Hand-over note, after the visit to the frame plant

The customer welds tubular machine frames by hand at several sites. The welders climb round the frames or wait for a crane to turn them. They want a three-axis electric welding positioner with an air-clamped fixture on its table, mounted in a wheeled stand. Volume is 40 a year. Their own fitters will maintain it.

**The work**
- The frame is about 1.7 m across and 0.8 m long, and weighs 40 kg.
- Tubes: 70 x 70 mm at top and bottom, 50 x 40 across the middle, 30 x 50 at the sides, 50 x 50 at two angled stations. A 95 mm high plate stands at each of two corners.
- Other fixtures bolt on with M12 nuts for 14 mm T-slots.

**Load**
- On the wheeled stand: fixture plus one frame.
- Fixed down: 400 kg including the fixture, centre of gravity up to 130 mm off the table and 20 mm off its middle.

**Movement**
- On the stand, a level table must rise and fall by at least 550 mm. It must also stand upright with its middle at 1.2 m, with room for the frame to turn.
- Endless rotation, up to at least 4 rpm, started without a hand leaving the torch.
- Height and tilt each go from end to end within 70 s under full load.
- Nothing may sink if power fails or let go if air fails. Nothing restarts by itself after an emergency stop.

**Limits**
- Stand footprint 1.7 m wide by 1.3 m deep, wheels swung out.
- 350 kg at most, with fixture, without work.
- 230 V single phase, 1,100 W; shop air at 6 bar.
- 300 A welding return through the machine, continuous.
- Indoors, with spatter and grinding dust.

We have our own cutting, machining, welding and painting, and the usual outside houses for castings, forgings, gears, plastics, plating, springs and electronics.

## Design

**Getting a wide frame over a narrow base**

The rated load is 400 x 9.81 = 3.9 kN. Its centre can stand 130 mm off the table, so the worst moment comes with the table upright and as far forward as it goes. On the stand the weight is small, but the frame is 1.7 m across and must turn without touching anything.

My first idea is a mast with a lifting carriage. A level frame needs about 0.94 m of radius at its corners, so the mast has to stand outside that circle. It would then block one side of the work and use up the 1.3 m of depth. I choose a boom instead, swinging between two side plates. The plates end 962 mm above the floor, and the level table's face never drops below 1,010 mm, so the frame turns over the base.

The boom pivots at 920 mm and its tip is 715 mm out and 80 mm below its line. From 4 to 64 degrees the tilt axis climbs 637 mm, starting at 890 mm, and a level table climbs with it.

**Two rods**

With the boom down and the table upright, the load sits 719 + 120 + 130 = 969 mm from the pivot, which makes 3.8 kN m. With the links' own weight I take 4.6 kN m. A gearbox on the pivot would have to hold all of that. A linear actuator under the boom has a 320 mm lever there and needs 4,600 / 0.320 = 14.4 kN. At the top the lever shrinks to 161 mm and the need rises to about 17 kN. I specify 20 kN, 300 mm stroke, with a load brake.

Tilt needs 1.1 kN m. A gearbox at the boom tip would add its weight where it costs most, so a second actuator of the same type lies along the boom and works a 167 mm lever on the head. Its shortest effective lever is about 78 mm, and I reckon with 75; even if the full moment fell there, it would need 14.7 kN. One type of actuator also means one spare.

Each actuator eye sits in a 48 mm fork on a 20 mm pin. At 20 kN the pin bends to about 226 MPa (10 kN x 17.75 mm over 785 mm³), so it is hardened 42CrMo4. The boom turns on a 30 mm pin in two composite bushes 26 mm long. About 12 kN at the top of the lift gives 12,000 / (2 x 30 x 26) = 8 MPa.

The boom's shell is one 6 mm S355 sheet, bent to a channel. Ahead of its back the two walls stand alone, about 133 mm deep, so that the head can nest between them. The rated load hangs on the tilt axis, 256 mm ahead of the step, and bends them to about 28 MPa if they share it equally (3,924 N x 256 mm over 35,500 mm³). The tilt rod's force comes on top, mostly in the far wall. At 13 kN it adds about 29 MPa even if that wall takes it all (13,000 N over 800 mm², and x 17 mm over 17,800 mm³). A 10 mm doubler on each stiffens it sideways.

**Turning, with current and air passing through**

The load 20 mm off centre asks 80 N m. A 3,000 rpm motor needs 635:1 to reach 4.7 rpm, too much for one worm stage. I use a 60:1 worm box and a 12-tooth pinion on a 127-tooth wheel. The box's 14 N m becomes 148 N m before losses, and I rate it at 120. The worm holds without power, and an encoder keeps the speed even.

The spindle runs in two 30212 taper roller bearings set back to back. Its 30 mm bore passes the air line to a rotary union. Welding current must stay out of the bearings, so a 40 mm copper-graphite brush bears on a copper ring under the wheel: 300 A over 12.6 cm² is 24 A/cm². From there a 70 mm² cable runs through a conduit in the boom to a socket in the near side plate. The cable will run hot at a steady 300 A, so everything in the conduit is rated for 105 °C.

**Holding the frame**

The fixture is mostly aluminium bar. Steel weighs 2.9 times as much, which would break the 350 kg limit and eat into the payload. The 70 mm tubes drop into 75 mm gaps, and short-stroke cylinders push them against stops. A 32 mm bore gives 480 N at 6 bar. Seven swing clamps hold down with 290 N each, about 2 kN against a frame of 0.4 kN. Pilot check valves trap the air if the supply fails.

Dowels set the positions. Each locating arm has two; one enters a round hole and the other a slot pointing at it, so their spacing can scatter.

**Building forty a year**

At this volume castings would need patterns for shapes that plate gives directly. Base, boom and head are mostly laser-cut plate, welded in jigs; their pivots are reamed in line afterwards, because welding moves them. Shims take up the remaining width. Fixture bars and blocks are sawn from stock and drilled. Spindle, housing and actuator pins are turned and ground.

The electrics sit in a gasketed box without vents, between the uprights. A 24 V, 42 A supply feeds motors that draw 28 A together at their ratings. The emergency stop drops a contactor that stays off until start is pressed. A bought foot switch starts rotation, and a hand control on a 4.5 m lead works the rest.

Assembly starts with the welded base, then the stand, the box and the lift actuator. The boom goes in with its tilt actuator already pinned, then the head, the spindle unit, the gear, the table and finally the fixture. For service, the skirt round the gear comes off sideways in two halves, the brush changes from below with the table on, and the bearing housing has a grease nipple.

**What the targets get**

Four matters below still need design work or a supplier's word: the model lacks the angle sensors and their controller, it has a single lift actuator, and the heat in the cable's conduit and in the control box has yet to be calculated.

- 400 kg fixed down: missed until a supplier confirms 20 kN. Actuators of this size mostly give 10 to 15 kN, and I need 17. If none does, lift needs two of 15 kN side by side, about 8.5 kN each, and tilt one, since at its shortest lever the table leans at most 60 degrees back and asks about 13 kN. Room for the pair and for another driver, and keeping them in step, have to be worked out. The base needs its four M12 anchors. Off the stand it sits 462 mm lower, so this fixture needs a plinth to turn upright.
- Fixture and 40 kg frame on wheels: to be tested. On its castors alone, with the front wheels turned in, the stand would tip at about 170 kg on the table. The drivers' current trips are no guard, since they would still lift more than that. So two fixed feet stand 200 mm ahead of the front castors: 400 kg x 83 mm beyond them is less than the machine's 206 kg x about 500 mm behind. Each is screwed under the end of a 40 x 40 mm aluminium bar that runs below both rails, which keeps its moment out of the posts' bolts. The feet then carry about 3.1 kN, and if it all comes on one, its bar bends to about 74 MPa at the counterbored hole of the rail screw (3,100 N x 175 mm over 7,300 mm³). The rails sag by up to about 10 mm at work, so the feet are made 15 mm clear of the floor.
- Level travel of 550 mm: met, 637 mm.
- Upright at 1.2 m: met. The fixture sweeps a 937 mm radius and clears the floor by 263 mm, and the bars of the front feet by 135 mm. Upright is possible only up to 1,265 mm, though, and a low boom with the table past upright can bring the fixture against a front post. Near the foot of the lift the upright fixture also reaches the front feet and the floor. The operator drives height and tilt by eye, with hold-to-run switches, so a guard against these collisions is missed. Before release, angle sensors must be added on both pivots, with a small controller set for each fixture and for stand or floor, to block every position where the turning fixture would meet a post, a front foot or the base, or leave no room for the operator's foot on the floor. The sensors' seats have to be worked out, and so has the controller's place, as the mounting plate in the box is full.
- 4 rpm, endless, started by foot: met, 4.7 rpm.
- Moves within 70 s under full load: missed until the thrust is confirmed, and then to be tested. At the specified 5 mm/s, lift takes 52 s (258 mm) and tilt 58 s (291 mm).
- Holding without power or air, and no restart: provided by load brakes, worm, check valves and contactor; to be tested.
- Footprint: met, 1.51 x 1.24 m against 1.7 x 1.3 m, with the brake pedals outward and the front feet.
- Mass: not shown yet. The estimate is 286 kg against 350; a more cautious sum gives 321 kg. Another 7 kg come on top if lift gets a second actuator, and the angle sensors and their controller add more. To be summed again with these, and weighed.
- 230 V and 1,100 W: met. The motors' peaks take 37 A x 24 V = 888 W, which needs a supply at least 81% efficient; such units reach about 90%. A second lift actuator needs a new sum. Air at 6 bar: met, as the clamps' 2 kN is reckoned at that pressure.
- 300 A continuous: to be tested for heat. Before that, the cable's temperature in its closed conduit must be calculated; above 105 °C it needs a thicker cable and a wider conduit.
- Spatter and dust: the gear has a skirt and a guard, the spindle bearings are sealed and the box is gasketed; to be tested. How warm the supply makes the closed box has still to be worked out.
- T-slots: met for 14 mm nuts, but the slots are 18 mm deep where the standard has 23, so bolt length needs care.
- Frame sections: met for the tubes, with gaps of 75 mm for 70, 57 and 59 for 50, and 36.5 for 30, all within the cylinders' travel. The corner stations grip plates 3 to 28 mm thick; the customer has yet to give the thickness. The long locating arms are slender and only locate. Some dowel pairs may need reaming together at fitting. The dowels between bearers and table cannot be, as their holes are blind on both sides. So there are only two, one under each bearer: one enters a round hole in the table, and the other a slot that points at it.

design.py (build123d, millimetres) builds the pieces and their assembly, and ends with product, the parts list, where each made piece names the folder of its shop programs. Its other words: bodies: what moves as one, the first standing still; joins: how the copies of a body hold; joints: a tree, each at 0 in the pose drawn; loops: pins that close a linkage; couples: gears, screws, belts and cables; followers: pushed along until they touch; springs: their two ends; cables: drawn only; order: each copy with the way it comes from, and how far; show: about six seconds of the product at work; carries: the load of its use; yearly: how many are made in a year; spec: the ratings, loads, sizes and flows of such a product; drives: what moves each axis; tools: tool points with their payload. Part 1 of 5:

FILE: design.py
"""Three-axis welding positioner for 400 kg, bolted into a castor stand, with a pneumatic welding fixture on its table."""

import math
from collections import namedtuple

from build123d import *


# ---------------------------------------------------------------- pose
LIFT_ANGLE = 51  # the boom's back above level
TILT_ANGLE = 72  # the table's face from level
SPIN_ANGLE = -1.5
LIFT_RANGE, TILT_RANGE = [-47, 13], [-119, 2]

# ---------------------------------------------------------------- stand
BAR_W, BAR_T = 100, 20  # flat bar of posts and rails
RAIL_L = 1400
RAIL_SPAN = 900
POST_L = 640
GRID = 50
POST_ROWS, POST_TOP_ROW, BOLTED_ROW = 11, 600, 5
FOOT_T, FOOT_H = 35, 50
FOOT_SCREW_PITCH = 37
CASTOR_Y, CASTOR_H, CASTOR_OFF, CASTOR_SWIVEL = 645, 128, 38, 90
CASTOR_PLATE, CASTOR_HOLES = (85, 100, 3), (60, 80)  # top plate of an EN 12532 castor
WHEEL_D, WHEEL_W = 100, 32
RAIL_TOP = CASTOR_H + BAR_T
FOOT_BAR_SIDE, FOOT_BAR_Y, FOOT_BAR_X = 40, 270, (10, 1180)  # these bars run under both rails, and carry the front feet
FRONT_FOOT_L, FRONT_FOOT_SCREWS, FRONT_FOOT_GAP = 60, (-15, 15), 15  # the gap to the floor allows for the sag of the rails

# ---------------------------------------------------------------- base
PLATE_T = 10
BASE_L, BASE_H, BASE_HALF = RAIL_SPAN + BAR_W, 500, 215
BASE_IN = BASE_HALF - PLATE_T
BASE_Z = 462  # lower edge of the side plates
UPRIGHT_W, KNEE, TOE_H = 298, (415, 170), 96
TOE_R, KNEE_R, BROW_R, BACK_R = 85, 50, 55, 85
PIVOT_X, PIVOT_Z = 264, 920
WELD_SOCKET_AT, WELD_SOCKET_D = (306, 549), 24  # panel socket 50-70, EN 60974-12
RETURN_D, RETURN_BEND = 16, 48  # welding cable of 70 mm2 for 105 C, and its tightest fixed bend
SOCKET_KEY = (14.5, 5.4)  # reach and width of the nose that takes the plug's twist
FLOOR_T, FLOOR_R, FLOOR_Z = 6, 8, 480
FLOOR_LINE = [(130, FLOOR_Z - FLOOR_T / 2), (893, FLOOR_Z - FLOOR_T / 2), (931, FLOOR_Z - 14)]  # the middle of the sheet, from the rear to its lip
ANCHOR_X, ANCHOR_D, ANCHOR_PAD = (210, 760), 14, (50, 40)  # for four M12 floor anchors, which the rated load needs
FRAME_EARTH_AT = (300, -60)
KEY_HOLE_D = 12  # lets a lock screw and its key through a wall
SHELF_T, SHELF_R, SHELF_Z = 3, 3, 922
SHELF_LINE = [(205, SHELF_Z - SHELF_T / 2), (20, SHELF_Z - SHELF_T / 2), (20, 800)]
CROSS_X, CROSS_W, CROSS_H, CROSS_WALL, CROSS_R = 350, 40, 120, 6, 12
LIFT_FOOT, HORN_ROOT, HORN_TIP = (410, 512), 22, 8

# ---------------------------------------------------------------- control box, its inside
BOX_X, BOX_Y = 270, -5
BOX_H, BOX_W, BOX_D, BOX_RIM, BOX_T, BOX_R = 290, 310, 120, 18, 1.5, 1.5
BOX_LIP, LID_LIP = 13, 12  # roof and floor are turned in to carry the gasket; the lid's edges are turned out to stiffen it
GASKET_T, GASKET_W, LID_STANDOFF = 4, 10, 4
BOX_BOLTS = [(y, BOX_D * k) for y in (-110, 110) for k in (0.25, 0.75)]
LID_SCREWS = [(x, side * (BOX_W / 2 + BOX_RIM / 2 + 1)) for x in (-120, 0, 120) for side in (-1, 1)]
MOTOR_SOCKETS = [(x, -134) for x in (0, 35, 70, 105)]  # lift, tilt, rotation and its encoder
LID_SOCKETS = [(95, -110), (-95, 110)]
SOCKET_D = 20
INLET_AT, INLET_CUT = (-80, -105), (47.5, 27.5)  # snap-in inlet, IEC 60320 C14
EARTH_AT, MAINS_EARTH_AT, BOND_AT, LID_EARTH_AT = (-115, -134), (-80, -134), (-115, -55), (-30, -135)
FUSE_AT, FUSE_D = (10, -110), 12  # panel holder for a 5 x 20 fuse
CHASSIS_L, CHASSIS_W, CHASSIS_T, CHASSIS_Y, CHASSIS_LIFT = 260, 250, 2, 12, 12
CHASSIS_SCREWS = [(x, y) for x in (-122, 122) for y in (-118, 118)]
SUPPLY_AT, SUPPLY_SIZE, SUPPLY_HOLES = (-58, 0), (115, 240, 41), (70, 180)
BOARD_AT, BOARD_SIZE, BOARD_HOLES, BOARD_LIFT = (62, -80), (100, 76, 1.6), (90, 66), 8
MOTOR_TERMINALS, SUPPLY_TERMINAL, PENDANT_TERMINAL, TERMINAL_Y = (-28, 0, 28), -22, 22, 31
TERMINAL_PITCH, FEED_D = 5.08, 3.6  # the board is fed by three wires of 2.5 mm2 each way, one to a pole
DRIVERS_AT, DRIVER_SIZE, DRIVER_HOLES = [(36, -2), (88, -2)], (42, 72, 1.6), (35, 65)
CONTROLLER_AT, CONTROLLER_SIZE, CONTROLLER_HOLES = (86, 79), (56, 85, 1.6), (50, 79)
CONTACTOR_AT, CONTACTOR_SIZE, CONTACTOR_HOLES = (30, 77), (45, 58, 57), 50

# ---------------------------------------------------------------- hand control, pedal and plugs
PENDANT_AT, PENDANT_SIZE, BUMPER_T = (148, 50), (100, 230, 62), 14
PEDAL_AT, PEDAL_SIZE, HOOD_T = (430, 575), (235, 130, 135), 3
EARTH_CLAMP_AT, MAINS_PLUG_AT = (-205, -70), (590, -480)

# ---------------------------------------------------------------- boom: x along its back from the pivot
BOOM_HALF, BOOM_T, BOOM_R = 195, 6, 8
BOOM_IN = BOOM_HALF - BOOM_T
BACK_Z, BACK_FROM, BACK_TO = 28, 36, 428
STEP_X, STEP_R = 459, 30
RELIEF_W, RELIEF_Z, RELIEF_R = 14, 8, 8  # a round relief at the bend's end, close to the loaded pivot
TIP, TIP_R, TIP_DROP = (715, -80), 50, 21
HEEL, TAIL_X, HEEL_R = (-90, -189), -45, 15
BOSS_D, BOSS_WALL = 42, 5
PIVOT_D, BUSH_D, BUSH_L, BUSH_FLANGE, BUSH_T = 30, 34, 26, 42, 2  # flanged wrapped bush, ISO 3547
BUSH_OVERSIZE = 0.04  # as sold; it takes its size from the seat
PIN_KEY, PIN_KEY_L, PIN_KEY_DEEP, KEY_PLAY = 6, 10, 3.5, 0.3  # DIN 6885 B: the boom turns on its pin, and the pin stands still
END_PLAY = 0.2
SHIM_T = 2  # packs of 0 to 4 mm, chosen to suit the weldments, set the end play and line up the forks
RUNNING_FIT, PILOT_FIT, PRESS_FIT = 0.04, 0.16, 0.03  # clearances and interference on the diameter
DOWEL_FIT = 0.02  # undersize of the reamer where a dowel is pressed in
WELD_GAP = 0.4
PIVOT_TUBE_HALF = BASE_IN - END_PLAY - SHIM_T - BUSH_T
LEAD_IN = 1
EDGE_BREAK = 0.3  # on the cut edges that a hand meets
WASHER_D, WASHER_T = 36, 8
LIFT_EYE, TILT_FOOT = (370, -12), (121, -158)
RIB_Z, RIB_LEG_Z, DOUBLER_W = -60, -118, 56
BULKHEAD_X, BULKHEAD_Z, BULKHEAD_T = 90, (-100, -176), 15
CONDUIT_D, CONDUIT_BORE = 34.5, 29  # corrugated conduit NW 29
GLAND_THREAD, GLAND_D, GLAND_L = 40, 46, 36
EYE_HOLE, EYE_W, EYE_REACH = GLAND_THREAD + 0.5, 56, 38
BOOM_EYES, CONDUIT_Z = (130, 240), -128

# ---------------------------------------------------------------- linear actuators
PIN_D, PIN_HEAD, PIN_HEAD_T, PIN_LOCK = 20, 44, 4, 16.5
FORK_GAP, EYE_D, EYE_L, LUG_R = 48, 36, 45, 22
FORK_HALF = FORK_GAP / 2 + PLATE_T
CASE_FROM, CASE_TO, MOTOR_TO, MOTOR_OFF, MOTOR_D = 32, 82, 232, 64, 84
TUBE_SECTION, ROD_D, TUBE_CAP_H = (38, 52), 25, 16
TUBE_TO, SHUT_LENGTH, STROKE = 424, 448, 300
LEAD_D, TIE_AT, TIES_Z = 8, (-6, 30.2), (290, 310)  # where each motor's lead is tied to its tube
THRUST, PEAK_THRUST, ROD_SPEED = 20000, 24000, 5  # N, N, mm a second under that thrust; 7 without load
LIFT_LEVER = 320  # with the boom down, where the load's moment is greatest
TILT_LEVER = 75  # at its shortest
TILT_Y = 136

# ---------------------------------------------------------------- head: z along the spindle from the tilt axis, its inside
HEAD_HALF = TILT_Y + FORK_HALF
DECK_Z, DECK_X = 40, (-214, 150)
DECK_TOP = DECK_Z + PLATE_T
LEVER_EYE = (153, -67)
CHEEK_BACK, CHEEK_FRONT, CHEEK_Z = -85, 120, -72
TRUNNION_FLANGE, TRUNNION_FLANGE_T, TRUNNION_PCD, TRUNNION_WAY = 62, 8, 46, 66
TIP_BOSS_FROM, TIP_BOSS_TO = HEAD_HALF + END_PLAY + SHIM_T + BUSH_T, BOOM_HALF + 4
HEAD_EYE, HEAD_EYE_SLANT = (-58, -40), 45  # near the tilt axis, so that the conduit only bends
COVER_T, COVER_R, COVER_NOTCH = 2, 12, 34
COVER_LINE = [(-215, DECK_Z), (-215, -47), (-170, -63), (-20, -84), (55, -84)]
COVER_FAR = TILT_Y - FORK_GAP / 2
COVER_PLAY = 0.2  # on each side, for the powder coats of cover and cheek
COVER_NEAR, COVER_W = HEAD_HALF + COVER_PLAY, HEAD_HALF + COVER_FAR + 2 * COVER_PLAY
COVER_SCREWS, DRIVER_WAY = [(-69, -60), (-70, 26)], 11  # both stand clear of the boom's wall
CONDUIT_SLOT_W, CONDUIT_SLOT_BACK = 54, 34  # the slot runs from the cover's front edge to behind its last bend
AIR_HOLE_X, AIR_HOLE_D = 4, 16
SLOT_L, SLOT_W, SLOT_ROWS, SLOT_COLUMNS = 28, 7, (-188, -148, -108), (-39, -17, 5)
HOUSING_D, HOUSING_Z, HOUSING_FLANGE, HOUSING_PCD, HOUSING_WAIST = 130, (-56, 58), 166, 148, 98
BEARING_BORE, BEARING_D, BEARING_T, BEARING_CUP = 60, 110, 23.75, 19  # taper roller bearing 30212
SHOULDER_Z = (-36, 21)
SEAL_BORE, SEAL_T, SEAL_Z = 80, 10, 47  # lip seal, DIN 3760
NILOS_D, NILOS_T = 105, 0.3  # sheet-steel seal of the lower bearing
LOCKNUT_D, LOCKNUT_T, LOCKNUT_PITCH = 80, 11, 2  # locknut KM12
SUPPORT_D, SUPPORT_T = 75, 3  # support washer DIN 988, between the Nilos ring and the locknut
NIPPLE_Z, NIPPLE_BEARING = -8, 30  # the grease nipple faces the open front of the head
SPINDLE_BORE, SPINDLE_TAIL, SPINDLE_RELIEF, RELIEF_D = 30, -76, (-65, -61.5), 57
HUB_D, HUB_Z, HUB_PCD, SPIGOT_H = 120, 61, 90, 4.5
MODULE, WHEEL_TEETH, PINION_TEETH, SHIFT, BACKLASH = 2.5, 127, 12, 0.4, 0.12
WHEEL_Z, WHEEL_T, WHEEL_WINDOW_D, WHEEL_WINDOW_PCD = 75.5, 19.5, 66, 208
PINION_BEARING = 165  # where the pinion stands round the spindle
PINION_Z, PINION_NECK, PINION_SHAFT = (72, 93), 20, 14
NECK_BUSH_D, NECK_BUSH_L, NECK_BUSH_FLANGE, NECK_BUSH_T, FELT_D = 23, 11.5, 30, 1.5, 42  # flanged wrapped bush, ISO 3547, under a felt ring
KEY_W, KEY_L, KEY_DEEP, KEY_Z = 5, 40, 3, -8.5  # DIN 6885 A 5 x 5 x 40
WORM_HUB, WORM_HUB_D, WORM_CENTRES, WORM_RATIO = 63, 25, 30, 60
WORM_REACH, WORM_FLANGE, WORM_FLANGE_T, WORM_PCD, WORM_RECESS = 54.5, 80, 10, 68, (50, 4)  # tapped output flange of a size 030 worm box
WORM_MOTOR_TO, ENCODER_D, ENCODER_L = 188, 44, 15
WORM_Z = DECK_Z - WORM_REACH
RING_D, RING_T, RING_PCD = (158, 272), 3, 172
BRUSH_X, BRUSH_D, BRUSH_L, BRUSH_WEAR = 112, 40, 16, 5  # 24 A a cm2 at 300 A; worn to its stop, it still stands 1.5 mm above its holder
HOLDER_D, HOLDER_Z, STUD_END, STUD_RELIEF = 48, (42, 66), -15, (10, 14)  # it slides in the insulator, and carries the current past the spring
CUP_D, CUP_Z, CUP_FLOOR, CUP_FLANGE, CUP_FLANGE_T, CUP_SCREWS = 56, (14, 60), 20, 80, 8, 67
SPRING_D, SPRING_WIRE, SPRING_FREE = 36, 2.5, 40
TABLE_D, TABLE_T, TABLE_RINGS = 400, 25, (160, 240, 320)  # ground plate bolted to the spindle, not one casting with it
TABLE_Z = WHEEL_Z + WHEEL_T + TABLE_T
T_SLOTS, T_SLOT_FROM, T_THROAT, T_LIP, T_WIDE, T_HIGH = 6, 80, 14, 9, 24, 9  # DIN 650, size 14
SKIRT_T, SKIRT_Z, SKIRT_NOTCH, SKIRT_SCREW_Z = 2, (64, 116), (30, 100), 107
SKIRT_SEAM, SKIRT_ARC = 15, 179.6  # two halves, which come off sideways to grease the teeth and clean the ring
GUARD_D, GUARD_T, GUARD_PCD, GUARD_GAP = 394, 2, 300, 3  # closes the skirt from below

# ---------------------------------------------------------------- fixture: x down the table, y across it, z off it
# The work is a frame of tube: 70 x 70 at top and bottom, 50 x 40 across the middle, 30 x 50 on the side bars and 50 x 50 in the jaws,
# with a plate 95 high standing in each corner station
BEARER_L, BEARER_W, BEARER_H, BEARER_Y = 460, 40, 80, 85
CROSS_BAR_W, FRAME_T = 60, 30
UPPER_X, UPPER_L, LOWER_X, LOWER_L = -135, 1110, 125, 960
CROSS_BAR_Z = TABLE_Z + BEARER_H
FRAME_Z = CROSS_BAR_Z + FRAME_T
SPINE_L = 594
STATION_W, BLOCK_T, BLOCK_SCREWS, BLOCK_DOWELS = 90, 25, 70, 18
HIGH_BLOCK, LOW_BLOCK, STOP_BLOCK = 72, 60, 54
TOP_RAIL_X, TOP_RAIL_Y, TOP_BLOCKS, TOP_ARM_X, TOP_STRIP_X = (-404, -104), 197, (-391.5, -291.5), -357, -200
BOTTOM_RAIL_X, BOTTOM_RAIL_Y, BOTTOM_BLOCKS, BOTTOM_ARM_X, BOTTOM_STRIP_X = (-70, 402), 217, (-57.5, 24.5, 289.5, 389.5), 345, 160
RAIL_SCREWS = 35
RAIL_DOWELS, ARM_DOWELS, JAW_DOWELS, BEARER_DOWELS, TABLE_DOWELS = 70, 76, 44, 26, 240  # the spacing of each pair
CORNER_DOWELS, STOP_DOWELS, DOWEL_IN, DOWEL_OUT = (92, 128), 24, 20, 10
# An arm's second dowel stands in a slot of the rail, which takes up the scatter of their spacing
DOWEL_SLOT_L, DOWEL_SLOT_W, ARM_DOWEL_DEEP = 8, 6 + RUNNING_FIT, DOWEL_OUT + 2
TABLE_DOWEL_SLOT = (10, 8 + RUNNING_FIT)  # the same for the fixture's second dowel in the table
STRIP_SIZE, STRIP_PITCH, STRIP_Y = (105, 20, 22), 40, 35
ARM_SIDE, ARM_PITCH, SHORT_ARM, LONG_ARM, ARM_FROM = 20, 25, 310, 705, 55
PEG_D, PEG_L, PEG_IN = 8, 60, 15
SIDE_BAR_SIZE, SIDE_BAR_AT, SIDE_BAR_SPLAY = (566, 45, 25), (6, -431), 10
RISER_W, LOW_RISER, HIGH_RISER, CLAMP_SCREWS = 45, 20, 30, 34
JAW_RAIL_L, JAW_AT, JAW_SPLAY, JAW_BLOCKS, JAW_PIN_AT, JAW_SCREWS = 170, (-255, -574), 21, (12.5, 96.5), (52, 30), (118, 141)
BRACKET_T = 15
SIDE_BRACKET_X, SIDE_BRACKET_Z, SIDE_BRACKET_SCREWS, SIDE_PUSHER = (-85, 55), (180, 300), (22, 44), (-36, 236)
# The side pusher lies under the side bar, and pulls a jaw that slides on the bar; the jaw draws the work against the bracket
SIDE_JAW_T, SIDE_JAW_Z, SIDE_JAW_FACE, SIDE_JAW_Y, SIDE_JAW_PLAY = 15, (226, 293), 14, (34, 48), 0.3
PULLERS = (4, 8)  # these push cylinders clamp by drawing in
WING_Z, WING_T, WING_SPLAY, WING_RISER_Y = 160, 20, 22, -400  # the plate under the side clamps, its inner end
WING_OUTLINE = [(-135, -405), (-135, -490), (35, -530), (52, -636), (188, -688), (210, -610), (152, -560), (150, -375), (100, -375)]
OUTER_CLAMP, INNER_CLAMP = (84, -617), (101, -535)
CORNER_AT, CORNER_SPLAY, CORNER_L, CORNER_SCREWS = (163, -734), 14, 145, (75, 110)
CORNER_STOP_SIZE, CORNER_BRACKET_SIZE, CORNER_AXIS_Z = (BLOCK_T, 98, 60), (BRACKET_T, 56, 75), 47
CENTRE_CLAMPS = (-274, 33, 262)
CLAMP_SIDE, CLAMP_BODY, CLAMP_COLLAR, CLAMP_ROD, CLAMP_ARM_Z, CLAMP_STROKE = 45, 88, (34, 36), 20, 162, 20
CLAMP_ARM_SIZE, CLAMP_SQUARE, PAD_SIZE, PAD_X, PAD_SCREWS = (76, 26, 18), 14, (64, 22, 24), 56, (36, 54)
CENTRE_PAD_D, CENTRE_PAD_L = 16, 45
SWING_HANDS = (-1, -1, 1, 1, -1, -1, 1)  # each arm shuts over its own station
VALVE_X, VALVE_Y, VALVE_SIZE = -170, (-60, 118), (110, 36, 58)
MANIFOLD_SIZE, MANIFOLD_Z, MANIFOLD_PITCH, MANIFOLD_PORTS, MANIFOLD_ROWS = (190, 22, 44), 152, 16, 10, (-10, 10)
CHECK_X, CHECK_L, CHECK_SCREWS = -142, 36, 20  # a pilot check valve before each manifold
CENTRE_COLUMNS = (2, 4, 3)  # the near manifold feeds the centre clamps from these ports; on the far one they are plugged
PORT_D, PORT_PITCH, PORT_DEEP, PORT_FROM_END = 9.73, 0.907, 7.5, 8.2  # G1/8
ELBOW_H, ELBOW_REACH, TUBE_D, TUBE_IN = 14, 21, 6, 12
UNION_D, UNION_REACH, UNION_Z, TEE_Z = 11, 17, 212, 192  # push-in connectors in the tubes
CLIP_AT, CLIP_H, AIR_LINE_DROP = (10, -85), 35, 410  # the air line hangs from a clip on the motor cover
# ISO 21287 compact cylinders: side, length, screw grid, screw, rod, rod's thread, rod's stand-out, stroke, and whether the rod goes through the seat
Compact = namedtuple("Compact", "side length grid screw rod thread out stroke through")
PUSH_CYLINDER = Compact(47, 54, 32.5, 5, 12, 8, BLOCK_T - 1, 10, True)
JAW_CYLINDER = Compact(65.5, 60, 46.5, 6, 16, 10, BLOCK_T - 1, 15, True)
CORNER_CYLINDER = Compact(54.5, 70, 38, 5, 12, 8, 7, 25, False)
END_AXIS_Z, JAW_AXIS_Z, CYLINDER_SEAT = 30, 35, 5
ROD_THREAD_L, COVER_RIVET, GUIDE_SEAM_D = 16, (18, 7), 32

# ---------------------------------------------------------------- screws and their holes
PITCH = {3: 0.5, 4: 0.7, 5: 0.8, 6: 1, 8: 1.25, 10: 1.5, 12: 1.75}
CORE = {3: 2.5, 4: 3.3, 5: 4.2, 6: 5, 8: 6.8, 10: 8.5, 12: 10.2}
CLEAR = {3: 3.4, 4: 4.5, 5: 5.5, 6: 6.6, 8: 9, 10: 11, 12: 13.5}
COUNTERBORE = {5: 10, 6: 11, 8: 15, 10: 18, 12: 20}
HEAD_D = {4: 7, 5: 8.5, 6: 10, 8: 13, 10: 16, 12: 18}
KEY_SIZE = {3: 2, 4: 3, 5: 4, 6: 5, 8: 6, 10: 8, 12: 10}
NUT = {5: (8, 4.7), 6: (10, 5.2), 8: (13, 6.8), 10: (16, 8.4)}
CLINCH = {4: (5.4, 7.9, 2), 6: (8.7, 11, 4)}
STANDOFF_D = {3: 4.2, 4: 7.1}
CAP_SCREWS = {
    "Foot screw": (8, 55), "Foot bar screw": (8, 45), "Post screw": (8, 25), "Base bolt": (8, 35), "Box screw": (6, 14), "Lock screw": (5, 12),
    "Trunnion screw": (6, 16), "Housing screw": (8, 16), "Pinion screw": (5, 12), "Insulator screw": (5, 16), "Hub screw": (10, 45),
    "Table screw": (12, 55), "Frame screw": (8, 35), "Rail screw": (8, 35), "Jaw screw": (8, 35), "Arm screw": (8, 35), "Block screw": (8, 35),
    "Strip screw": (6, 25), "Side bar screw": (8, 55), "Bracket screw": (6, 25), "Wing bolt": (8, 55), "Wing screw": (6, 30), "Corner screw": (6, 30),
    "Riser screw": (6, 50), "Centre screw": (6, 35), "Long centre screw": (6, 65), "Clamp screw": (8, 20), "Pad screw": (5, 20),
    "Push cylinder screw": (5, 60), "Jaw cylinder screw": (6, 70), "Corner cylinder screw": (5, 75),
    "Valve screw": (6, 70), "Long valve screw": (6, 100), "Manifold screw": (5, 30), "Check valve screw": (5, 30),
    "Centre pad screw": (5, 20), "Side jaw screw": (8, 65)}
BUTTON_SCREWS = {
    "Board screw": (3, 6), "Lid screw": (4, 6), "Plate screw": (4, 10), "Supply screw": (4, 6), "Contactor screw": (4, 10),
    "Cover screw": (5, 12), "Skirt screw": (5, 12), "Guard screw": (5, 25), "Earth screw": (5, 8)}
COUNTERSUNK_SCREWS = {"Pivot screw": (10, 25), "Ring screw": (4, 12)}
DOWELS = {"Dowel": (6, 40), "Rail dowel": (6, 40), "Arm dowel": (6, 30), "Bearer dowel": (6, 40), "Side bar dowel": (6, 60), "Wing dowel": (6, 60),
          "Corner dowel": (6, 40), "Stop dowel": (6, 40), "Table dowel": (8, 30)}
UP, DOWN, EAST, WEST, NORTH, SOUTH = (0, 0, 1), (0, 0, -1), (1, 0, 0), (-1, 0, 0), (0, 1, 0), (0, -1, 0)
LOW, HIGH = (Align.CENTER, Align.CENTER, Align.MIN), (Align.CENTER, Align.CENTER, Align.MAX)

# A pattern of like holes. kind: drill, ream, tap, sunk (counterbored to seat) or countersunk; way: into the metal; at: their mouths; lead_in: a chamfer.
Holes = namedtuple("Holes", "kind size way at depth blind seat lead_in", defaults=(False, 0, 0))


def cos(angle):
    return math.cos(math.radians(angle))


def sin(angle):
    return math.sin(math.radians(angle))


def grid(long, wide, at=(0, 0)):
    return [(at[0] + i * long / 2, at[1] + k * wide / 2) for i in (-1, 1) for k in (-1, 1)]


def circle(pcd, count, start=0, at=(0, 0)):
    return [(at[0] + pcd / 2 * cos(start + 360 * k / count), at[1] + pcd / 2 * sin(start + 360 * k / count)) for k in range(count)]


def level(points, z):
    return [(x, y, z) for x, y in points]


def from_top(kind, size, points, thick, blind=0, seat=None):
    """Holes from the top of a plate that lies on z = 0: right through, or blind to that depth."""
    return Holes(kind, size, DOWN, level(points, thick), blind or thick, bool(blind), seat or (size + 1) * (kind == "sunk"))


def from_below(kind, size, points, thick, blind=0):
    return Holes(kind, size, UP, level(points, 0), blind or thick, bool(blind), (size + 1) * (kind == "sunk"))


def mouths(holes, sunk=None):
    """A place on each hole with z out of it: on the seat, or so far down the hole."""
    way = Vector(holes.way)
    return [Plane(Vector(p) + way * (holes.seat if sunk is None else sunk), z_dir=-way).location for p in holes.at]


def drill(patterns):
    """Cuts these patterns into the piece that is being built."""
    for holes in patterns.values():
        with Locations(*mouths(holes, 0)):
            wide = CLEAR[holes.size] if holes.kind in ("sunk", "countersunk") else holes.size
            Cylinder(wide / 2, holes.depth, align=HIGH, mode=Mode.SUBTRACT)
            if holes.kind == "sunk":
                Cylinder(COUNTERBORE[holes.size] / 2, holes.seat, align=HIGH, mode=Mode.SUBTRACT)
            if holes.kind == "countersunk":
                Cone(wide / 2, 1.12 * holes.size, 1.12 * holes.size - wide / 2, align=HIGH, mode=Mode.SUBTRACT)
            if holes.lead_in:
                Cone(wide / 2, wide / 2 + holes.lead_in, holes.lead_in, align=HIGH, mode=Mode.SUBTRACT)
            if holes.blind and holes.kind in ("tap", "ream"):
                Cylinder(pilot(holes)[0] / 2, pilot(holes)[1], align=HIGH, mode=Mode.SUBTRACT)


def pilot(holes):
    """Diameter and depth of the drilled hole under a tap or a reamer."""
    if holes.kind == "tap":
        return CORE[holes.size], holes.depth + 3 * PITCH[holes.size] * holes.blind
    return round(holes.size - 0.2, 1), holes.depth + 1.5 * holes.blind


def thread(d, pitch, start, end, male=False):
    return {"male": male, "d": d, "pitch": pitch, "from": list(start), "to": list(end)}


def threads(patterns):
    return [thread(h.size, PITCH[h.size], p, Vector(p) + Vector(h.way) * h.depth) for h in patterns.values() if h.kind == "tap" for p in h.at]


def rounded(corners):
    """A face from its corners (x, y) or (x, y, radius)."""
    with BuildSketch(mode=Mode.PRIVATE) as face:
        Polygon(*[c[:2] for c in corners], align=None)
        for x, y, radius in (c for c in corners if len(c) > 2):
            fillet(face.vertices().sort_by_distance((x, y, 0))[0], radius)
    return face.sketch


def led_in(holes):
    return holes._replace(lead_in=LEAD_IN)


def pin_seat(pin, side=from_top):
    """A lug's hole for an actuator pin that comes in from this side, and the one for the screw that locks the pin."""
    return {"pin": led_in(side("ream", PIN_D, [pin], PLATE_T)), "lock": side("tap", 5, [(pin[0] - PIN_LOCK, pin[1])], PLATE_T)}


def lug_end(before, after, pin):
    """The corner between these two of an anticlockwise outline, rounded about a pin."""
    aim = lambda start, side: math.degrees(math.atan2(pin[1] - start[1], pin[0] - start[0]) + side * math.asin(LUG_R / math.dist(start[:2], pin)))
    first, second = (Axis((*start[:2], 0), (cos(aim(start, side)), sin(aim(start, side)), 0)) for start, side in ((before, -1), (after, 1)))
    corner = first.intersect(second)
    return corner.X, corner.Y, LUG_R


def bent(line, thick, radius):
    """The section of a sheet whose middle follows the line, bent at this inside radius."""
    sides = []
    for side in (1, -1):
        corners = []
        for k, point in enumerate(line):
            before = (Vector(line[max(k, 1)]) - Vector(line[max(k, 1) - 1])).normalized()
            after = (Vector(line[k + 1]) - Vector(point)).normalized() if k + 1 < len(line) else before
            left = Vector(0, 0, 1).cross(before + after).normalized()
            corner = Vector(point) + left * (side * thick / 2 / left.dot(Vector(0, 0, 1).cross(before)))
            turn = before.cross(after).Z * side
            corners.append((corner.X, corner.Y) + ((radius if turn > 0 else radius + thick,) if abs(turn) > 1e-6 else ()))
        sides.append(corners[::-side])
    return rounded(sides[1] + sides[0])


def gear_outline(teeth, shift):
    """Involute teeth of 20 degrees; a tooth stands on +x."""
    pitch = MODULE * teeth / 2
    base, root, tip = pitch * cos(20), pitch - (1.25 - shift) * MODULE, pitch + (1 + shift) * MODULE
    involute = lambda r: math.tan(math.acos(base / r)) - math.acos(base / r)
    half = lambda r: (MODULE * (math.pi / 2 + 2 * shift * math.tan(math.radians(20))) - BACKLASH) / (2 * pitch) + involute(pitch) - involute(max(r, base))
    start, step = max(root, base), 2 * math.pi / teeth
    flank = [start + (tip - start) * f for f in (0, 0.1, 0.3, 0.6, 1)]
    edges = []
    for k in range(teeth):
        at = lambda r, turn: Vector(r * math.cos(k * step + turn), r * math.sin(k * step + turn))
        for side in (-1, 1):
            edges.append(Edge.make_spline([at(r, side * half(r)) for r in flank]))
            if root < base:
                edges.append(Edge.make_line(at(root, side * half(root)), at(base, side * half(base))))
        edges.append(Edge.make_three_point_arc(at(tip, -half(tip)), at(tip, 0), at(tip, half(tip))))
        edges.append(Edge.make_three_point_arc(at(root, half(root)), at(root, step / 2), at(root, step - half(root))))
    return Face(Wire(edges))


def break_edges(sheet, thick):
    """Chamfers the cut outline on both sides of the sheet that is being built. Its sides are the faces that are wider than it is thick."""
    sides = [face for face in sheet.faces() if face.area > thick * face.outer_wire().length / 2]
    rims = [edge for face in sides for edge in face.outer_wire().edges()]
    chamfer([edge for edge in rims if rims.count(edge) == 1], EDGE_BREAK)


def flat_piece(outline, thick, holes=None):
    """A plate on z = 0."""
    with BuildPart() as plate:
        extrude(outline, amount=thick, dir=UP)
        drill(holes or {})
    return plate.part


def bar(size, holes, middle=0, dressed=False):
    """A length of flat bar along x, lying on z = 0. dressed: its sawn ends stand out, and their edges are broken all round."""
    with BuildPart() as piece:
        with Locations((middle, 0, 0)):
            Box(*size, align=LOW)
        if dressed:
            chamfer(piece.faces().filter_by(Plane.YZ).edges(), EDGE_BREAK)
        drill(holes)
    return piece.part


def turned(profile, holes=None):
    """A round piece from its half section, given as (diameter, z)."""
    with BuildPart() as piece:
        with BuildSketch(Plane.XZ):
            Polygon(*[(d / 2, z) for d, z in profile], align=None)
        revolve(axis=Axis.Z)
        drill(holes or {})
    return piece.part


# ================================================================ stand
COLUMNS = (-GRID / 2, GRID / 2)
FOOT_Y = BASE_HALF - FOOT_T / 2
FOOT_SCREWS = (-FOOT_SCREW_PITCH, 0, FOOT_SCREW_PITCH)
RAIL_HOLES = {
    "castors": from_below("tap", 8, [(y, x) for end in (-1, 1) for x, y in grid(*CASTOR_HOLES, (0, end * CASTOR_Y))], BAR_T),
    "feet": from_below("tap", 8, [(side * FOOT_Y, x) for side in (-1, 1) for x in FOOT_SCREWS], BAR_T),
    "foot bars": from_below("tap", 8, [(side * FOOT_BAR_Y, x) for side in (-1, 1) for x in COLUMNS], BAR_T)}
POST_HOLES = {
    "grid": from_top("sunk", 8, [(POST_TOP_ROW - row * GRID, y) for row in range(POST_ROWS) for y in COLUMNS], BAR_T),
    "foot": from_top("sunk", 8, [(FOOT_H / 2, y) for y in COLUMNS], BAR_T)}
FOOT_HOLES = {
    "rail": from_top("sunk", 8, [(x, 0) for x in FOOT_SCREWS], FOOT_H),
    "post": Holes("tap", 8, NORTH, [(x, -FOOT_T / 2, FOOT_H / 2) for x in COLUMNS], 18, True)}
FRONT_FOOT_X, FRONT_FOOT_H = FOOT_BAR_X[1] - FRONT_FOOT_L / 2, CASTOR_H - FOOT_BAR_SIDE - FRONT_FOOT_GAP
FOOT_BAR_HOLES = {
    "rails": from_below("sunk", 8, [(BAR_W / 2 + end + x, 0) for end in (0, RAIL_SPAN) for x in COLUMNS], FOOT_BAR_SIDE),
    "foot": from_top("sunk", 8, [(FRONT_FOOT_X + x, 0) for x in FRONT_FOOT_SCREWS], FOOT_BAR_SIDE)}
FRONT_FOOT_HOLES = {"bar": from_top("tap", 8, [(x, 0) for x in FRONT_FOOT_SCREWS], FRONT_FOOT_H, blind=18)}


def make_stand_rail():
    return bar((RAIL_L, BAR_W, BAR_T), RAIL_HOLES, dressed=True)


def make_post():
    return bar((POST_L, BAR_W, BAR_T), POST_HOLES, POST_L / 2, dressed=True)


def make_foot_block():
    return bar((BAR_W, FOOT_T, FOOT_H), FOOT_HOLES)


def make_foot_bar():
    return bar((FOOT_BAR_X[1] - FOOT_BAR_X[0], FOOT_BAR_SIDE, FOOT_BAR_SIDE), FOOT_BAR_HOLES, sum(FOOT_BAR_X) / 2, dressed=True)


def make_front_foot():
    return bar((FRONT_FOOT_L, FOOT_BAR_SIDE, FRONT_FOOT_H), FRONT_FOOT_HOLES)


def make_castor_fork():
    axle, crown = WHEEL_D / 2 - CASTOR_H, -13
    with BuildPart() as fork:
        with BuildSketch(Plane.XZ):
            add(rounded([(32, crown), (-62, crown, 6), (-52, axle - 13, 11), (-28, axle - 13, 11), (32, crown - 10)]))
        extrude(amount=22, both=True)
        with Locations((0, 0, crown - 2.5)):
            Box(3 * WHEEL_D, 39, CASTOR_H, align=HIGH, mode=Mode.SUBTRACT)
        with Locations(Location((-CASTOR_OFF, 0, axle), (90, 0, 0))):
            Cylinder(5, 50)
        with Locations(Location((-58, 0, crown - 2), (0, -14, 0))):  # brake pedal
            Box(52, 40, 3, align=(Align.MAX, Align.CENTER, Align.CENTER))
        Cylinder(32, -crown, align=HIGH)  # swivel race
        with BuildSketch(Plane.XY.rotated((0, 0, -CASTOR_SWIVEL))):
            RectangleRounded(*CASTOR_PLATE[:2], 7)
            with Locations(*grid(*CASTOR_HOLES)):
                Circle(CLEAR[8] / 2, mode=Mode.SUBTRACT)
        extrude(amount=-CASTOR_PLATE[2])
    return fork.part


def make_castor_wheel():
    with BuildPart() as wheel:
        with Locations(Location((-CASTOR_OFF, 0, WHEEL_D / 2 - CASTOR_H), (90, 0, 0))):
            Cylinder(WHEEL_D / 2, WHEEL_W)
            fillet(wheel.edges().filter_by(GeomType.CIRCLE), 5)
            with Locations((0, 0, WHEEL_W / 2), (0, 0, -WHEEL_W / 2)):
                Cylinder(0.35 * WHEEL_D, 12, mode=Mode.SUBTRACT)
            Cylinder(11, 38.6)
            Cylinder(5.05, 39, mode=Mode.SUBTRACT)
    return wheel.part


# ================================================================ base
BOLT_Z = RAIL_TOP + POST_TOP_ROW - BOLTED_ROW * GRID
SIDE_HOLES = {
    "pivot": led_in(from_top("ream", PIVOT_D, [(PIVOT_X, PIVOT_Z)], PLATE_T)),
    "posts": from_top("drill", CLEAR[8], [(BAR_W / 2 + end + x, BOLT_Z) for end in (0, RAIL_SPAN) for x in COLUMNS], PLATE_T)}
FOOT_LUG_HOLES = pin_seat(LIFT_FOOT, from_below)
ANCHORS, ANCHOR_PAD_T = [(x, side * (BASE_IN - ANCHOR_PAD[1] / 2)) for x in ANCHOR_X for side in (-1, 1)], FLOOR_Z - FLOOR_T - BASE_Z
FLOOR_HOLES = {"earth": Holes("tap", 5, DOWN, level([FRAME_EARTH_AT], FLOOR_Z), FLOOR_T)}
BOX_FEET = [(BOX_X - z, BOX_Y + y) for y, z in BOX_BOLTS]
PIN_KEY_FLOOR = PIVOT_D / 2 - PIN_KEY_DEEP
KEYWAY_TO = PIN_KEY_FLOOR + PIN_KEY + KEY_PLAY


def side_plate(near):
    top = BASE_Z + BASE_H
    with BuildPart() as plate:
        with BuildSketch():
            add(rounded([(0, BASE_Z, 3), (BASE_L, BASE_Z, 3), (BASE_L, BASE_Z + TOE_H, TOE_R),
                         (KNEE[0], BASE_Z + KNEE[1], KNEE_R), (UPRIGHT_W, top, BROW_R), (0, top, BACK_R)]))
            if near:
                with Locations(WELD_SOCKET_AT):
                    Circle(WELD_SOCKET_D / 2 + 0.25, mode=Mode.SUBTRACT)
                    Rectangle(SOCKET_KEY[0] + 0.5, SOCKET_KEY[1] + 0.6, align=(Align.MIN, Align.CENTER), mode=Mode.SUBTRACT)
            else:
                with Locations((PIVOT_X, PIVOT_Z)):
                    Rectangle(KEYWAY_TO, PIN_KEY, align=(Align.MIN, Align.CENTER), mode=Mode.SUBTRACT)
                with Locations(FOOT_LUG_HOLES["lock"].at[0]):
                    Circle(KEY_HOLE_D / 2, mode=Mode.SUBTRACT)
        extrude(amount=PLATE_T)
        break_edges(plate, PLATE_T)
        drill(SIDE_HOLES)
    return plate.part


def make_near_side_plate():
    return side_plate(near=True)


def make_far_side_plate():
    return side_plate(near=False)


def make_floor_plate():
    with BuildPart() as plate:
        extrude(Plane.XZ * bent(FLOOR_LINE, FLOOR_T, FLOOR_R), amount=BASE_IN, both=True)
        across = plate.edges().filter_by(Axis.Y).sort_by(Axis.X)
        chamfer(across[:2] + across[-2:], EDGE_BREAK)  # the rear edge and the lip; the sides are welded
        with Locations(*level(BOX_FEET, FLOOR_Z)):
            Hole(CLEAR[6] / 2)
        with Locations(*level(ANCHORS, FLOOR_Z)):
            Hole(ANCHOR_D / 2)
        drill(FLOOR_HOLES)
    return plate.part


def make_anchor_pad():
    """It fills the room under the floor plate, so that an anchor pulls on solid steel."""
    with BuildPart() as pad:
        Box(*ANCHOR_PAD, ANCHOR_PAD_T, align=LOW)
        Hole(ANCHOR_D / 2)
    return pad.part


def make_shelf():
    with BuildPart() as shelf:
        extrude(Plane.XZ * bent(SHELF_LINE, SHELF_T, SHELF_R), amount=BASE_IN, both=True)
        across = shelf.edges().filter_by(Axis.Y)
        chamfer(across.sort_by(Axis.Z)[:2] + across.sort_by(Axis.X)[-2:], EDGE_BREAK)  # the lower and the front edge; the sides are welded
    return shelf.part


CROSS_TUBE_HOLES = {"vent": Holes("drill", 6, EAST, [(-CROSS_W / 2, 0, -CROSS_H / 4)], CROSS_WALL)}


def make_cross_tube():
    with BuildPart() as tube:
        with BuildSketch(Plane.XZ):
            RectangleRounded(CROSS_W, CROSS_H, CROSS_R)
            RectangleRounded(CROSS_W - 2 * CROSS_WALL, CROSS_H - 2 * CROSS_WALL, CROSS_R - CROSS_WALL, mode=Mode.SUBTRACT)
        extrude(amount=BASE_IN, both=True)
        drill(CROSS_TUBE_HOLES)
    return tube.part


def make_foot_lug():
    """Its horn runs up the cross tube to the corner, so that the tube's top takes the pull and its wall is not bent."""
    (x, z), back, top = LIFT_FOOT, CROSS_X + CROSS_W / 2, FLOOR_Z + CROSS_H - CROSS_R
    corners = [(back + 8, FLOOR_Z), (x + 40, FLOOR_Z), (x + 17, z + LUG_R, LUG_R),
               (back + HORN_ROOT, z + LUG_R, 10), (back + HORN_TIP, top), (back, top), (back, FLOOR_Z + 8)]
    return flat_piece(rounded(corners), PLATE_T, FOOT_LUG_HOLES)


BOOM_PIN_D = PIVOT_D - RUNNING_FIT
BOOM_PIN_PROFILE = [(0, -BASE_HALF), (BOOM_PIN_D - 2, -BASE_HALF), (BOOM_PIN_D, 2 - BASE_HALF),
                    (BOOM_PIN_D, BASE_HALF - 2), (BOOM_PIN_D - 2, BASE_HALF), (0, BASE_HALF)]
BOOM_PIN_HOLES = {"near": Holes("tap", 10, DOWN, [(0, 0, BASE_HALF)], 22, True), "far": Holes("tap", 10, UP, [(0, 0, -BASE_HALF)], 22, True)}
WASHER_PROFILE = [(0, 0), (WASHER_D, 0), (WASHER_D, WASHER_T - 1), (WASHER_D - 2, WASHER_T), (0, WASHER_T)]
WASHER_HOLES = {"screw": from_top("countersunk", 10, [(0, 0)], WASHER_T)}
PIN_SHANK, PIN_L = PIN_D - RUNNING_FIT, 2 * FORK_HALF + 2
PIN_PROFILE = [(0, -PIN_L), (PIN_SHANK - 2, -PIN_L), (PIN_SHANK, 2 - PIN_L), (PIN_SHANK, 0),
               (PIN_HEAD, 0), (PIN_HEAD, PIN_HEAD_T - 0.5), (PIN_HEAD - 1, PIN_HEAD_T), (0, PIN_HEAD_T)]
PIN_HOLES = {"lock": from_top("drill", CLEAR[5], [(-PIN_LOCK, 0)], PIN_HEAD_T)}


def make_boom_pin():
    with BuildPart() as pin:
        add(turned(BOOM_PIN_PROFILE, BOOM_PIN_HOLES))
        with BuildSketch(Plane.YZ.offset(PIN_KEY_FLOOR)):  # keyseat, open at the far end
            with Locations((0, -BASE_HALF)):
                SlotCenterToCenter(2 * PIN_KEY_L, PIN_KEY, rotation=90)
        extrude(amount=PIN_KEY, mode=Mode.SUBTRACT)
    return pin.part


def make_pin_key():
    return bar((PIN_KEY, PIN_KEY, PIN_KEY_L), {}, PIN_KEY / 2)


def make_end_washer():
    return turned(WASHER_PROFILE, WASHER_HOLES)


def make_actuator_pin():
    return turned(PIN_PROFILE, PIN_HOLES)


def make_grommet(hole, bore, panel):
    return turned([(bore, -2), (hole + 4, -2), (hole + 4, 0), (hole, 0), (hole, panel), (hole + 4, panel), (hole + 4, panel + 2), (bore, panel + 2)])


def flanged_bush(bore, seat, long, flange, wall):
    end, d = wall - long, seat + BUSH_OVERSIZE
    return turned([(bore, end), (d - 0.8, end), (d, end + 1), (d, 0), (flange, 0), (flange, wall), (bore + wall, wall), (bore, wall / 2)])


def make_bush():
    return flanged_bush(PIVOT_D, BUSH_D, BUSH_L, BUSH_FLANGE, BUSH_T)


def make_welding_socket():
    with BuildPart() as socket:
        add(turned([(0, -46), (10, -46), (10, -28), (WELD_SOCKET_D, -28), (WELD_SOCKET_D, 0), (38, 0), (38, 5), (36, 7), (13, 7), (13, -18), (0, -18)]))
        with Locations((SOCKET_KEY[0], 0, 0)):
            Box(4, SOCKET_KEY[1], 6, align=(Align.MAX, Align.CENTER, Align.MAX))
    return socket.part


def make_welding_plug():
    with BuildPart() as plug:
        add(turned([(0, -15), (13, -15), (13, 7), (35, 7), (36, 12), (33, 40), (30, 72), (22, 78), (19, 96), (0, 96)]))
        with Locations((0, 0, 42)), PolarLocations(18, 6):  # grip flutes
            Box(6, 6, 48, mode=Mode.SUBTRACT)
    return plug.part


def make_earth_clamp():
    with BuildPart() as clamp:
        with BuildSketch(Plane.XZ):
            add(rounded([(-45, 0, 5), (30, 0), (30, 14), (-20, 14, 5), (-20, 46, 5), (30, 46), (30, 60), (-45, 60, 12)]))
        extrude(amount=14, both=True)
        with Locations((15, 0, 24)):
            Cylinder(6, 76, align=LOW)
        with BuildSketch(Plane.XZ):  # bow handle
            with Locations((15, 112)):
                SlotOverall(52, 30)
                SlotOverall(40, 18, mode=Mode.SUBTRACT)
        extrude(amount=4, both=True)
    return clamp.part


# ================================================================ control box: z from its front wall to the lid
BOX_FLAT, BOX_IN, LID_GAP = BOX_T + BOX_R, BOX_W / 2 - BOX_T, LID_STANDOFF - BOX_T
BOX_END_LINE = [(BOX_H / 2 - BOX_T / 2, BOX_T), (BOX_H / 2 - BOX_T / 2, BOX_D - BOX_T / 2), (BOX_H / 2 - BOX_LIP, BOX_D - BOX_T / 2)]
BOX_WALL_LINE = [(BOX_W / 2 - BOX_T / 2, BOX_T / 2), (BOX_W / 2 - BOX_T / 2, BOX_D - BOX_T / 2), (BOX_W / 2 + BOX_RIM, BOX_D - BOX_T / 2)]
BOX_SIDE_LINE = [(-y, z) for y, z in BOX_WALL_LINE[::-1]] + BOX_WALL_LINE
LID_L, LID_W = BOX_H - 1, BOX_W + 2 * BOX_RIM
LID_LINE = [(side * (LID_L - BOX_T) / 2, z) for side, z in ((-1, LID_LIP), (-1, BOX_T / 2), (1, BOX_T / 2), (1, LID_LIP))]
BOX_HOLES = {
    "sockets": from_top("drill", SOCKET_D + 0.4, MOTOR_SOCKETS, BOX_T),
    "earth": from_top("drill", 5, [EARTH_AT, MAINS_EARTH_AT, BOND_AT], BOX_T),
    "chassis": from_top("drill", STANDOFF_D[4], [(x, y + CHASSIS_Y) for x, y in CHASSIS_SCREWS], BOX_T),
    "lid": Holes("drill", STANDOFF_D[4], UP, level(LID_SCREWS, BOX_D - BOX_T), BOX_T)}
BOX_FLOOR_HOLES = {"nuts": Holes("drill", CLINCH[6][0], EAST, [(BOX_H / 2 - BOX_T, y, z) for y, z in BOX_BOLTS], BOX_T)}
LID_HOLES = {
    "screws": from_top("drill", CLEAR[4], LID_SCREWS, BOX_T),
    "sockets": from_top("drill", SOCKET_D + 0.4, LID_SOCKETS, BOX_T),
    "fuse": from_top("drill", FUSE_D + 0.5, [FUSE_AT], BOX_T),
    "earth": from_top("drill", 5, [LID_EARTH_AT], BOX_T)}
BOARD_SCREWS = [*grid(*BOARD_HOLES, BOARD_AT), *grid(*CONTROLLER_HOLES, CONTROLLER_AT), *[p for at in DRIVERS_AT for p in grid(*DRIVER_HOLES, at)]]
CONTACTOR_SCREWS = [(CONTACTOR_AT[0], CONTACTOR_AT[1] + side * CONTACTOR_HOLES / 2) for side in (-1, 1)]
CHASSIS_HOLES = {
    "box": from_top("drill", CLEAR[4], CHASSIS_SCREWS, CHASSIS_T),
    "supply": from_below("drill", CLEAR[4], grid(*SUPPLY_HOLES, SUPPLY_AT), CHASSIS_T),
    "boards": from_below("drill", STANDOFF_D[3], BOARD_SCREWS, CHASSIS_T),
    "contactor": from_below("drill", CLINCH[4][0], CONTACTOR_SCREWS, CHASSIS_T)}
SUPPLY_THREADS = {"base": from_below("tap", 4, grid(*SUPPLY_HOLES), 0, blind=5)}


def make_control_box():
    with BuildPart() as box:
        extrude(Plane.YZ * bent(BOX_SIDE_LINE, BOX_T, BOX_R), amount=BOX_H / 2, both=True)
        drill(BOX_HOLES)
    return box.part


def box_end(holes):
    """It fits between the walls of the box, and is welded to them all round."""
    with BuildPart() as end:
        extrude(Plane.XZ * bent(BOX_END_LINE, BOX_T, BOX_R), amount=BOX_IN, both=True)
        fillet(end.edges().filter_by(Axis.X).group_by(Axis.Z)[0], BOX_R)
        drill(holes)
    return end.part


def make_box_roof():
    return box_end({})


def make_box_floor():
    return box_end(BOX_FLOOR_HOLES)

def make_lid_gasket():
    """At its free thickness; the standoffs of the lid screws let it be squeezed by 37 per cent."""
    with BuildPart() as gasket:
        with BuildSketch():
            RectangleRounded(BOX_H - 2 * BOX_FLAT, LID_W, 3)
            RectangleRounded(BOX_H - 2 * BOX_FLAT - 2 * GASKET_W, BOX_W + 2 * BOX_R, 3, mode=Mode.SUBTRACT)
            with Locations(*LID_SCREWS):
                Circle(STANDOFF_D[4] / 2 + 0.2, mode=Mode.SUBTRACT)
        extrude(amount=GASKET_T)
    return gasket.part


def make_box_lid():
    with BuildPart() as lid:
        extrude(Plane.XZ * bent(LID_LINE, BOX_T, BOX_R), amount=LID_W / 2, both=True)
        break_edges(lid, BOX_T)
        with Locations(INLET_AT):
            Box(*INLET_CUT, BOX_T, align=LOW, mode=Mode.SUBTRACT)
        drill(LID_HOLES)
    return lid.part


def make_mounting_plate():
    return flat_piece(rounded([(x, y, 3) for x, y in [grid(CHASSIS_L, CHASSIS_W)[k] for k in (0, 2, 3, 1)]]), CHASSIS_T, CHASSIS_HOLES)


def make_relay_board():
    with BuildPart() as board:
        Box(*BOARD_SIZE, align=LOW)
        with Locations(*grid(*BOARD_HOLES)):
            Hole(1.6)
    return board.part


def make_power_supply():
    wide, long, high = SUPPLY_SIZE
    with BuildPart() as supply:
        Box(*SUPPLY_SIZE, align=LOW)
        with Locations((0, -long / 2, high)):  # terminal step
            Box(wide, 34, 26, mode=Mode.SUBTRACT)
        with Locations((0, 8 - long / 2, high - 13)), GridLocations(9.5, 0, 10, 1):
            Box(1.5, 15, 8, align=LOW)
        with Locations((0, 12, high)), GridLocations(10, 0, 11, 1):  # cooling ribs
            Box(5, long - 44, 6, mode=Mode.SUBTRACT)
        drill(SUPPLY_THREADS)
    return supply.part


def make_speed_controller():
    wide, long, thick = CONTROLLER_SIZE
    with BuildPart() as module:
        Box(*CONTROLLER_SIZE, align=LOW)
        with Locations(*grid(*CONTROLLER_HOLES)):
            Hole(1.6)
        with Locations((wide / 2 - 15, 0, thick)):  # heat sink
            Box(3, long - 20, 28, align=LOW)
            with Locations((7, 0)), GridLocations(0, 6.3, 1, 11):
                Box(14, 1.5, 28, align=LOW)
        with Locations((9 - wide / 2, 0, thick)):  # terminals
            Box(18, 40, 10, align=LOW)
        with Locations((0, -26, thick), (0, 26, thick)):
            Cylinder(6.25, 20, align=LOW)
    return module.part


def make_actuator_driver():
    wide, long, thick = DRIVER_SIZE
    with BuildPart() as module:
        Box(*DRIVER_SIZE, align=LOW)
        with Locations(*grid(*DRIVER_HOLES)):
            Hole(1.6)
        with Locations((0, 10 - long / 2, thick), (0, long / 2 - 10, thick)):  # terminals
            Box(24, 10, 12, align=LOW)
        with Locations((0, 0, thick)):  # heat sink
            Box(wide - 6, 26, 4, align=LOW)
            with GridLocations(5.7, 0, 7, 1):
                Box(1.5, 26, 20, align=LOW)
    return module.part


def make_contactor():
    wide, long, high = CONTACTOR_SIZE
    with BuildPart() as contactor:
        Box(wide, long, 4, align=LOW)
        Box(wide, long - 18, high - 12, align=LOW)
        Box(wide, 20, high, align=LOW)
        with GridLocations(0, CONTACTOR_HOLES, 1, 2):
            Hole(CLEAR[4] / 2)
    return contactor.part


def make_mains_inlet():
    long, wide = INLET_CUT
    with BuildPart() as inlet:
        Box(long + 4, wide + 3.5, 3, align=LOW)
        Box(long - 0.3, wide - 0.3, 24, align=HIGH)
        with Locations((0, 0, -BOX_T - 0.05)):  # snaps
            Box(8, wide + 1, 3, align=HIGH)
        with Locations((14, 0, 3)):  # rocker
            Box(12, 19, 4, align=LOW)
        with Locations((-13, 0, 3)):
            Box(16, 24, 15, align=HIGH, mode=Mode.SUBTRACT)
    return inlet.part


def make_cord_connector():
    """IEC 60320 C13."""
    with BuildPart() as connector:
        Box(16 + PRESS_FIT, 24 + PRESS_FIT, 15, align=HIGH)
        Box(20, 30, 32, align=LOW)
        fillet(connector.edges().filter_by(Axis.Z).group_by(Axis.Z)[-1], 4)
        Cone(9, 5, 56, align=LOW)
    return connector.part


def make_mains_plug():
    """CEE 7/7."""
    with BuildPart() as plug:
        add(turned([(0, 0), (36.5, 0), (36.5, 19), (30, 24), (24, 46), (12, 50), (10, 68), (0, 68)]))
        with Locations((0, -9.5, 0), (0, 9.5, 0)):
            Cylinder(2.4, 19, align=HIGH)
    return plug.part


def make_panel_socket():
    return turned([(0, -16), (SOCKET_D, -16), (SOCKET_D, 0), (26, 0), (26, 2), (18, 2), (18, 13), (0, 13)])


def make_fuse_holder():
    return turned([(0, -30), (10, -30), (10, -12), (FUSE_D, -12), (FUSE_D, 0), (15, 0), (15, 3), (13, 3), (13, 11), (0, 11)])


def make_cable_plug():
    return turned([(18, 3), (23, 3), (23, 16), (20, 17), (20, 36), (14, 44), (0, 44), (0, 13), (18, 13)])


def make_pendant_case():
    wide, long, high = PENDANT_SIZE
    with BuildPart() as case:
        with BuildSketch(Plane.XZ):
            with Locations((0, high / 2)):
                RectangleRounded(wide - 8, high - 8, 5)
        extrude(amount=long / 2 - 4, both=True)
    return case.part


def make_pendant_guard():
    wide, long, high = PENDANT_SIZE
    with BuildPart() as guard:
        for y, rise in ((BUMPER_T - long / 2, 0), (-22, 20), (long / 2, 0)):  # end bumpers, and the hoop that guards the knobs
            with BuildSketch(Plane.XZ.offset(-y)):
                with Locations((0, (high + rise) / 2)):
                    RectangleRounded(wide, high + rise, 9)
                with Locations((0, high / 2)):
                    RectangleRounded(wide - 8, high - 8, 5, mode=Mode.SUBTRACT)
            extrude(amount=BUMPER_T)
        with Locations((-wide / 2 + 12, 0, 0), (wide / 2 - 12, 0, 0)):
            Box(6, long, 4, align=LOW)
    return guard.part


def make_selector_knob():
    with BuildPart() as knob:
        Cylinder(14, 6, align=LOW)
        Box(7, 27, 18, align=LOW)
    return knob.part


def make_stop_button():
    return turned([(0, 0), (28, 0), (28, 10), (20, 10), (20, 14), (38, 14), (38, 20), (28, 24), (0, 25)])
